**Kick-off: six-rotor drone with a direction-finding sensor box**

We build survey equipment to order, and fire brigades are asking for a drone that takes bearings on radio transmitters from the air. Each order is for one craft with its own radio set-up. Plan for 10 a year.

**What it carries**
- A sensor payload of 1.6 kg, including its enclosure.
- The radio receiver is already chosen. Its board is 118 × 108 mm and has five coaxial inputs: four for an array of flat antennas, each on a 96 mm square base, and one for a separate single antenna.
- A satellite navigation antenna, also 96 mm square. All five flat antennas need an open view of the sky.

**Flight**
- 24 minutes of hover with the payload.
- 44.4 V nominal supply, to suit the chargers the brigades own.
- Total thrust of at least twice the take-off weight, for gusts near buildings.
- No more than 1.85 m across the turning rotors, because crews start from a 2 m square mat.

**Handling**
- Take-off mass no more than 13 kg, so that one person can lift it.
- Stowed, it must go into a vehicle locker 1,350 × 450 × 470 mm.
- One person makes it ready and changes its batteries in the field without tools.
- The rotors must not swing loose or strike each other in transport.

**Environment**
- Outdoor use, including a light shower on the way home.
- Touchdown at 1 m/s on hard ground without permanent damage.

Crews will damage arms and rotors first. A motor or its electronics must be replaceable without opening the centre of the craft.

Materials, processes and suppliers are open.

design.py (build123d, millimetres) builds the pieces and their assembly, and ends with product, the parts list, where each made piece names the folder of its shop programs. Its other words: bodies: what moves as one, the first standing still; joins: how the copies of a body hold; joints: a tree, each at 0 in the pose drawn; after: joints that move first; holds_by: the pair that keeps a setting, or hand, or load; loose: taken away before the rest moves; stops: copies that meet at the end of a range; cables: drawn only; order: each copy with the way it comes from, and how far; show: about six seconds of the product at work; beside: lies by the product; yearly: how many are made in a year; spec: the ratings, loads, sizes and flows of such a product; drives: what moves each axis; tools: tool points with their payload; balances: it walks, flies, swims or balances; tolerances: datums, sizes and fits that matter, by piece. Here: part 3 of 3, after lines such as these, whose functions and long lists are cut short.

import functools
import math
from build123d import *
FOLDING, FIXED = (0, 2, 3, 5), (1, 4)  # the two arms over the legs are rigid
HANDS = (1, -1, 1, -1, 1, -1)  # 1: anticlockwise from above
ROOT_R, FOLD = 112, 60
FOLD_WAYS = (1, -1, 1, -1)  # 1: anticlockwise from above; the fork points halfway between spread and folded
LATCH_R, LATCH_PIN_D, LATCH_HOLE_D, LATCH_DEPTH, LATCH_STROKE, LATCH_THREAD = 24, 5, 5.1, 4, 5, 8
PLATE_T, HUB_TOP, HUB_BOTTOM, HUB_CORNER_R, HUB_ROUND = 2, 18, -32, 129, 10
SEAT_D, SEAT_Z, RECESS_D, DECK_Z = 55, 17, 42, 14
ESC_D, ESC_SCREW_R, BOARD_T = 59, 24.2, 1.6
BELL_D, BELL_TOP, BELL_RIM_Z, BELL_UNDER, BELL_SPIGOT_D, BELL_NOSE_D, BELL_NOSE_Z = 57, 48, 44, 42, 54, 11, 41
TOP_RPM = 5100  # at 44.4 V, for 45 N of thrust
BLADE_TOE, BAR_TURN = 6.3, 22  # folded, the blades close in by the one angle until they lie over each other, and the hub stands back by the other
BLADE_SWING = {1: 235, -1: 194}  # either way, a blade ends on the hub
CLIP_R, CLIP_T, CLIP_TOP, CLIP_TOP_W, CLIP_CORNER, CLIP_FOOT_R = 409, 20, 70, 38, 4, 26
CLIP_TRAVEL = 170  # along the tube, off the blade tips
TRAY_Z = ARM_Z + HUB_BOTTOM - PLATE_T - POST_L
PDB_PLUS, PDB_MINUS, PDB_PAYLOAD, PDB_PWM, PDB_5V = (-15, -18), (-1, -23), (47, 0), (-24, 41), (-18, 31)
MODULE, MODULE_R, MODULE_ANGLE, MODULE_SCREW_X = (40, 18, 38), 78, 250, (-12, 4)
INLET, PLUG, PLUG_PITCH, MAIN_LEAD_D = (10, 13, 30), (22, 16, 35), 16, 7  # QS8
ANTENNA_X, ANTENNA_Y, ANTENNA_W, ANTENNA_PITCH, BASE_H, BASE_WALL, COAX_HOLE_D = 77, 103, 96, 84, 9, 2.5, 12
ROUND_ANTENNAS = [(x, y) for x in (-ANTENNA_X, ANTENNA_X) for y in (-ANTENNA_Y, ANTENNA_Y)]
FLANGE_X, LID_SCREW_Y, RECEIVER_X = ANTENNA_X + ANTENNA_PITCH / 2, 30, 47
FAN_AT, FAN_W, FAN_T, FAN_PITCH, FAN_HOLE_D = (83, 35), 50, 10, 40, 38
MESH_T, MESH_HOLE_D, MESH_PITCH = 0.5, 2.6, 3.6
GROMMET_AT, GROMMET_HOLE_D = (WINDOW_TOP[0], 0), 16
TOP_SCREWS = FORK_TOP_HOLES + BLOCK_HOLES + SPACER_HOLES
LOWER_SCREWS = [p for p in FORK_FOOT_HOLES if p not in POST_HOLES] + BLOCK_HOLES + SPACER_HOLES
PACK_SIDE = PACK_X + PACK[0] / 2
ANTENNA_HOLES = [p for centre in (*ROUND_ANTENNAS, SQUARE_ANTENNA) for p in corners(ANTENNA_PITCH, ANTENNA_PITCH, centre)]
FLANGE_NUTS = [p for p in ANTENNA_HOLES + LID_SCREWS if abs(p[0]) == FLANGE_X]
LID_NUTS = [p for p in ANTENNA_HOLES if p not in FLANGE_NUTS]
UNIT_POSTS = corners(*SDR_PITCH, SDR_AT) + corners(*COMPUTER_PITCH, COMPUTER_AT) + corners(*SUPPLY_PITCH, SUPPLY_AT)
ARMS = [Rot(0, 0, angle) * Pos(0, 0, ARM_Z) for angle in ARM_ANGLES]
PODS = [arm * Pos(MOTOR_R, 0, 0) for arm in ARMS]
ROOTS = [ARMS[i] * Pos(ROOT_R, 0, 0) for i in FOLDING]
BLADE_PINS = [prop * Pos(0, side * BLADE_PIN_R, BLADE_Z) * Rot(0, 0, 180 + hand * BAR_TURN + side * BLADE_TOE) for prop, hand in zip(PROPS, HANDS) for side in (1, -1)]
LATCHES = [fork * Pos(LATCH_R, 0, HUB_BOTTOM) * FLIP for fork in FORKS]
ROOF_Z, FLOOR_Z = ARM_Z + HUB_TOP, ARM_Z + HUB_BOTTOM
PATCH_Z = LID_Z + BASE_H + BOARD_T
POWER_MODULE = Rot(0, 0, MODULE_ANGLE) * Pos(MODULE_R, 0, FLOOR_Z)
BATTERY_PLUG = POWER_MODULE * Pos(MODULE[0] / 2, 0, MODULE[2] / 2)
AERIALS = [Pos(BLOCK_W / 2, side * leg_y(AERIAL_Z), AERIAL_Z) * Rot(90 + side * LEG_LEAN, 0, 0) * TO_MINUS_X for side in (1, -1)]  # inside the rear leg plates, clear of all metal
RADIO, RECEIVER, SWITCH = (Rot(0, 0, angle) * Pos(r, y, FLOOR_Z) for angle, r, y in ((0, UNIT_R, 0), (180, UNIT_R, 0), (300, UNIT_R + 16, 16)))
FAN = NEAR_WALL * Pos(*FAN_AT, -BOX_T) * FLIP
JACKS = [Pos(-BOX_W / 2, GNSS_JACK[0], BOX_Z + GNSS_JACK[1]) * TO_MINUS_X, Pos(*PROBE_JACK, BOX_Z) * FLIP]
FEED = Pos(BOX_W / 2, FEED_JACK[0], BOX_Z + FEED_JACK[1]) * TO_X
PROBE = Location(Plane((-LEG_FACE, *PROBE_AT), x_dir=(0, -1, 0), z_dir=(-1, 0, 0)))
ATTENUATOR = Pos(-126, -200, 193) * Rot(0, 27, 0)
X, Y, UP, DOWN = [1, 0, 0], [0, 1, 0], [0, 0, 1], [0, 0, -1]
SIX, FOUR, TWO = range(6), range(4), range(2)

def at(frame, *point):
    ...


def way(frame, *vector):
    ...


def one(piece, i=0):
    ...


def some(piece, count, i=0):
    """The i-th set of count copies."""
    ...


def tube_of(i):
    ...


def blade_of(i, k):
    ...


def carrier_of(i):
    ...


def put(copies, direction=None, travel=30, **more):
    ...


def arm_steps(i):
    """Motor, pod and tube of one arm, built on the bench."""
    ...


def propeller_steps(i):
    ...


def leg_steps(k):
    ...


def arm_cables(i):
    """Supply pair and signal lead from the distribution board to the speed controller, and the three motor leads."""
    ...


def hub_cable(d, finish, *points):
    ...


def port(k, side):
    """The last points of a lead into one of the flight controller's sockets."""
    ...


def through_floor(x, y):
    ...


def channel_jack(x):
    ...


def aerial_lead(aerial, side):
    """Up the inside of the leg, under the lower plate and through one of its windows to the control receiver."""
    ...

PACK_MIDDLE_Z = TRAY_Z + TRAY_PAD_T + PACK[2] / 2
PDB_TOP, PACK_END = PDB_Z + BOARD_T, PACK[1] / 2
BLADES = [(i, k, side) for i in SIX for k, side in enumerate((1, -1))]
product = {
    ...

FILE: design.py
    "joints": [
        *[{"name": f"latch {i + 1}", "type": "slide", "on": "hub", "moves": f"latch {i + 1}", "at": at(LATCHES[k], 0, 0, 0), "axis": way(LATCHES[k], *UP), "range": [0, LATCH_STROKE]} for k, i in enumerate(FOLDING)],
        *[{"name": f"fold {i + 1}", "type": "hinge", "on": "hub", "moves": carrier_of(i), "at": at(ROOTS[k], 0, 0, 0), "axis": [0, 0, FOLD_WAYS[k]], "range": [0, FOLD],
           "after": {f"latch {i + 1}": LATCH_STROKE}, "holds_by": [one("Plunger pin", k), one("Arm socket", k)]} for k, i in enumerate(FOLDING)],
        # The clips only stick on for transport: before flight each is drawn inward off the blade tips, then unhooked from the tube
        *[{"name": f"clip {i + 1}", "type": "slide", "on": carrier_of(i), "moves": f"clip {i + 1}", "at": at(ARMS[i], CLIP_R, 0, 0), "axis": way(ARMS[i], -1, 0, 0),
           "range": [0, CLIP_TRAVEL], "loose": True, "holds_by": [one("Blade clip", i), tube_of(i)]} for i in SIX],
        *[{"name": f"rotor {i + 1}", "type": "hinge", "on": carrier_of(i), "moves": f"rotor {i + 1}", "at": at(PODS[i], 0, 0, BELL_TOP), "axis": [0, 0, HANDS[i]], "after": {f"clip {i + 1}": CLIP_TRAVEL}} for i in SIX],
        *[{"name": f"blade {i + 1}{'ab'[k]}", "type": "hinge", "on": f"rotor {i + 1}", "moves": f"blade {i + 1}{'ab'[k]}", "at": at(BLADE_PINS[2 * i + k], 0, 0, 0), "axis": [0, 0, -side],
           "range": [0, BLADE_SWING[side * HANDS[i]]], "after": {f"clip {i + 1}": CLIP_TRAVEL}, "holds_by": [one("Blade washer", 4 * i + 2 * k + 1), blade_of(i, k)]} for i, k, side in BLADES],
    ],
    "stops": [{"joint": f"fold {i + 1}", "at": angle, "between": [one("Arm socket", k), one("Root fork", k)]} for k, i in enumerate(FOLDING) for angle in (0, FOLD)],
    "drives": [{"joint": f"rotor {i + 1}", "by": [one("Motor stator", i), one("Magnet ring", i)], "rated": 0.7, "peak": 1.25, "speed": TOP_RPM * 6} for i in SIX],
    "tools": [{"on": "Top plate-1", "at": [0, 0, ROOF_Z + PLATE_T], "payload_kg": 1.6}],
    "tolerances": {"together": [["Propeller hub", "Propeller cap"]]},
    "beside": ["Spare antenna-1", "Spare antenna plug-1"],
    # 44.4 V, 109 A peak, 34 A in hover: two packs in series, QS8-S anti-spark plug (the isolator), power module with its 150 A fuse, distribution board; 10 mm2 leads.
    #   Each pack has a keyed plug of its own, and a harness joins them in series; its leads are drawn as plain cables
    #   Each motor, 18 A peak: 25 A fuse, XT30 socket, 1.5 mm2 pair through hinge and tube, speed controller, three plug-in contacts.
    #   No brakes; the controllers read the phase voltages, and limit current and heat by a shunt and a thermistor.
    #   Sensor box, 0.7 A: fused socket, pair through the grommet, payload supply. Cell monitor: the packs' balance leads.
    # 5 V, two rails of 0.75 A in one lead, from the distribution board: one for the flight controller, one through its sockets for both radios, the satellite receiver and the safety switch.
    # 5 V, 6 A, from the payload supply: computer, array receiver, fan. 3.3 V, 10 mA each, from the array receiver on the coaxial leads: patch boards.
    # Speed commands: flight controller, ribbon, distribution board, one pair to each speed controller. The safety switch and the radio's stop command cut them.
    # Data: a serial lead through the grommet gives the computer place and heading, and takes its bearings to the flight controller and so to the telemetry radio.
    # Control receiver: a coaxial lead to an aerial on each leg.
    "cables": [
        *[lead for i in SIX for lead in arm_cables(i)],
        hub_cable(MAIN_LEAD_D, "red silicone", *[at(BATTERY_PLUG, PLUG[0] + x, 0, -PLUG_PITCH / 2) for x in (0, 4)], (-57, -133, 271), (-82, -135, 266), (-97, -114, 259), (-92, -91, 249), (-78, -83, 245), (-PACK_SIDE, -82, 245)),
        hub_cable(MAIN_LEAD_D, "black silicone", *[at(BATTERY_PLUG, PLUG[0] + x, 0, PLUG_PITCH / 2) for x in (0, 4)], (-47, -138, 281), (-35, -151, 261), (-10, -146, 248), (8, -124, 247), (11, -102, 248), (11, -PACK_END, 248)),
        hub_cable(MAIN_LEAD_D, "black silicone", (-15, PACK_END, 248), (-15, PACK_END + 4, 248), (0, PACK_END + 24, 233), (15, PACK_END + 4, 218), (15, PACK_END, 218)),
        *[hub_cable(MAIN_LEAD_D, colour, *[at(POWER_MODULE, x, y, 31) for x in (-MODULE[0] / 2, -MODULE[0] / 2 - 10)], at(POWER_MODULE, -48, 1.5 * y, 25), (*pad, PDB_TOP + 3), (*pad, PDB_TOP))
          for colour, y, pad in (("red silicone", -4.5, PDB_PLUS), ("black silicone", 4.5, PDB_MINUS))],
        hub_cable(3, "red plastic", (102, -112, 202), (108, -112, 203), (124, -106, 210), (120, -86, 220), (100, -80, 224), (PACK_SIDE, -80, 224)),
        hub_cable(3, "black plastic", (70, -108, 202), (40, -108, 202), (4, -110, 210), (-10, -102, PACK_MIDDLE_Z), (-10, -PACK_END, PACK_MIDDLE_Z)),
        *[aerial_lead(aerial, side) for aerial, side in zip(AERIALS, (1, -1))],
        hub_cable(1.2, "grey plastic", (*PDB_PWM, PDB_TOP), (*PDB_PWM, 292), *port(0, 1)),
        hub_cable(1.6, "red plastic", (*PDB_5V, PDB_TOP), (*PDB_5V, 286), (-10, 36, 298), *port(1, 1)),
        hub_cable(1.6, "grey plastic", at(RADIO, 0, 18, 11), at(RADIO, 0, 18, 18), (45, 38, 300), *port(3, 1)),
        hub_cable(1.6, "grey plastic", at(RECEIVER, 0, 15, 10), at(RECEIVER, 0, 15, 18), (-48, -30, 305), *port(0, -1)),
        hub_cable(1.6, "grey plastic", at(POWER_MODULE, -8, 0, MODULE[2]), at(POWER_MODULE, -9, 0, MODULE[2] + 4), (-17, -50, 308), *port(1, -1)),
        hub_cable(1.6, "grey plastic", at(SWITCH, -4, 0, 12), at(SWITCH, -4, 0, 20), (25, -50, 302), *port(2, -1)),
        hub_cable(2.5, "black plastic", (RECEIVER_X + 16, 0, 391), (RECEIVER_X + 20, 0, 391), (GROMMET_AT[0] + 3, -2, 380), *through_floor(0, -3)[::-1], (62, -22, 302), (32, -38, 302), *port(3, -1)),
        hub_cable(1.6, "grey plastic", (34, -100, 344), (46, -100, 345), (66, -60, 354), (77, -6, 356), *through_floor(0, 4)[::-1], (62, 24, 305), (30, 42, 305), *port(2, 1)),
        hub_cable(3.5, "red plastic", (*PDB_PAYLOAD, PDB_TOP), (*PDB_PAYLOAD, 284), (59, 0, 298), *through_floor(-3, 1), (60, -12, 356), (42, -34, 348), (27, -38, 346)),
        hub_cable(2, "#d8c0b0 plastic", at(RADIO, 0, 0, 11), *through_floor(3.5, 0), (82, -40, 366), (92, -122, 386), at(FEED, 0, 0, -15), at(FEED, 0, 0, -7)),
        hub_cable(3.5, "black plastic", (5, -58, 346), (5, -79, 343)),
        hub_cable(3.5, "black plastic", (-17, -38, 346), (-35, -38, 346), (-68, 0, 346), (-68, 55, 346), (-56, 68, 346), (-50, 68, 346)),
        hub_cable(4, "black plastic", (-49, -112, 350), (-56, -112, 350), (-88, -70, 350), (-88, 80, 346), (-62, 112, 346), (-50, 112, 346)),
        hub_cable(1.6, "red plastic", (27, -50, 346), (38, -50, 346), (80, -110, 352), at(FAN, 0, 0, 20), at(FAN, 0, 0, MESH_T + FAN_T)),
        *[hub_cable(2, "#d8c0b0 plastic", (x, y, PATCH_Z - BOARD_T), (x, y, 388), (0.85 * x, 0.55 * y, 370), (jack + x / 8, 4, 356), *channel_jack(jack))
          for (x, y), jack in zip(ROUND_ANTENNAS, (-20, -40, 20, 40))],
        hub_cable(4, "#bcbcb4 plastic", (-ANTENNA_X - 15, 0, 402.5), (-128, 0, 402.5), (-151, -17, 391), (-160, -42, 371), (-146, -59, 360), at(JACKS[0], 0, 0, 8)),
        hub_cable(2, "#d8c0b0 plastic", at(JACKS[0], 0, 0, -9), at(JACKS[0], 0, 0, -18), (-30, -10, 384), (20, 0, 391), (RECEIVER_X - 16, 0, 391)),
        hub_cable(2, "#ecdcd0 plastic", at(PROBE, 0, 0, -8), at(PROBE, 0, 0, -12), (-5, -217, 135), (-12, -213, 164), (-36, -203, 187), (-67, -200, 212), (-96, -200, 225), at(ATTENUATOR, 3.5, 0, 41)),
        hub_cable(1.6, "black plastic", at(ATTENUATOR, 0, 0, 55), at(ATTENUATOR, 0, 0, 62), (-72, -172, 278), at(JACKS[1], 0, 0, 18), at(JACKS[1], 0, 0, 8)),
        hub_cable(2, "#d8c0b0 plastic", at(JACKS[1], 0, 0, -9), at(JACKS[1], 0, 0, -20), (-70, -70, 366), (-6, -4, 358), *channel_jack(0)),
    ],
    "order": [
        *[step for i in SIX for step in arm_steps(i)],
        put("Lower plate-1"), put(some("Board post", 3), DOWN, 15), put(some("Hub spacer", 6), UP), *[put(f"@boom {i + 1}", UP, 60) for i in SIX],
        put(some("Lower screw, thread lock", len(LOWER_SCREWS)), DOWN, 15), put(some("Tray post", 4), DOWN, 15),
        put("Distribution board-1", UP, 50), put(some("Board screw, thread lock", 3), UP, 50), put(["Power module-1", "Telemetry radio-1", "Control receiver-1", "Safety switch-1"], UP, 50),
        put(some("Module screw, thread lock", 2), DOWN, 15),
        {"group": "roof", "steps": [put("Top plate-1"), put("Controller foam-1", DOWN), put("Flight controller-1", DOWN), put(some("Rubber mount", 4), UP), put(some("Mount nut", 4), DOWN)]},
        put("@roof", UP, 40), put(some("Top screw, thread lock", len(TOP_SCREWS)), UP),
        {"group": "tray", "steps": [put("Battery tray-1"), put("Tray pad-1", UP), put("Cell monitor-1", UP)]}, put("@tray", DOWN), put(some("Tray screw, thread lock", 4), DOWN),
        {"group": "probe", "steps": [put("Probe plate-1"), put("Probe jack-1", X), put("Radiator-1", [-1, 0, 0]), put("Probe foot-1", [-1, 0, 0], 100),
                                     put("Probe tube-1", [-1, 0, 0], 100), put("Probe tip-1", [-1, 0, 0])]},
        *[step for k in TWO for step in leg_steps(k)],
        {"group": "box", "steps": [
            put("Box body-1"), *[put([one("Flange nut", k) for k, p in enumerate(FLANGE_NUTS) if p[0] * side > 0], path=[[0, 0, -6], [-25 * side, 0, 0], [0, 0, 20]]) for side in (1, -1)],
            put(some("Unit post", len(UNIT_POSTS)), DOWN, 15), put("Grommet-1", DOWN, 10),
            put("Fan mesh-1", Y), put("Fan-1", Y), put(some("Fan screw", 4), [0, -1, 0]), put(some("Fan nut", 4), path=[[0, 12, 0], [0, 0, 70]]), put("Type plate-1", [0, -1, 0]),
            put("Coax jack-1", [-1, 0, 0]), put("Jack nut-1", X, 15), put("Coax jack-2", DOWN), put("Jack nut-2", UP, 15), put("Stub antenna-1", X), put("Jack nut-3", [-1, 0, 0], 20),
            put(["Array receiver-1", "Computer-1", "Payload supply-1"], UP, 70), put(some("Unit screw, thread lock", len(UNIT_POSTS)), UP, 70)]},
        put("@box", UP), put(some("Box screw, thread lock", 4), UP, 80),
        {"group": "lid", "steps": [put("Box lid-1"), put(some("Lid nut", len(LID_NUTS)), DOWN, 10), put(some("Lid seal", 2), DOWN, 10), put(some("Coax grommet", 4), UP, 10),
                                   put("Satellite receiver-1", DOWN), put(some("Lid screw, thread lock", 2, 1), UP)]},
        put("@lid", UP), put(some("Lid screw, thread lock", 2), UP), put(some("Antenna base", 5), UP), put([*some("Patch board", 4), "Navigation antenna-1"], UP), put(some("Radome", 4), UP),
        put(some("Antenna screw, thread lock", len(ANTENNA_HOLES)), UP), put("Attenuator-1", [0, -1, 0]),
        *[put(one("Battery pack", k), path=[[side * 27.5, 0, 0], [0, 340, 0]]) for k, side in enumerate((-1, 1))], put(some("Battery strap", 2), in_place="tied"), put("Cross strap-1", in_place="tied"),
        *[step for i in SIX for step in propeller_steps(i)],
        put("Battery plug-1", way(POWER_MODULE, *X), 15), put(["Spare antenna-1", "Spare antenna plug-1"], UP),
    ],
    "show": [
        *[{"move": {f"{joint} {i + 1}": to for i in FOLDING}, "seconds": seconds} for joint, to, seconds in (("latch", LATCH_STROKE, 0.2), ("fold", FOLD, 0.8), ("fold", 0, 0.8), ("latch", 0, 0.2))],
        {"move": {f"clip {i + 1}": CLIP_TRAVEL for i in SIX}, "seconds": 0.6},
        {"move": {f"blade {i + 1}{'ab'[k]}": 90 + BLADE_TOE + side * HANDS[i] * BAR_TURN for i, k, side in BLADES}, "seconds": 1},
        {"move": {f"rotor {i + 1}": 1440 for i in SIX}, "seconds": 2.8, "steady": True},
    ],
    "spec": {"grams": 12000, "volts": 44.4, "watts": 1512, "run_hours": 0.4, "rpm": TOP_RPM, "use": "outdoor",
             "loads": [*[{"on": one("Motor mount", i), "newtons": 45, "way": UP, "at": at(PODS[i], 0, 0, SEAT_Z)} for i in (0, 1)],
                       {"on": "Battery tray-1", "newtons": 85, "way": DOWN, "at": [0, 0, TRAY_Z]}]},  # the packs at full thrust
}
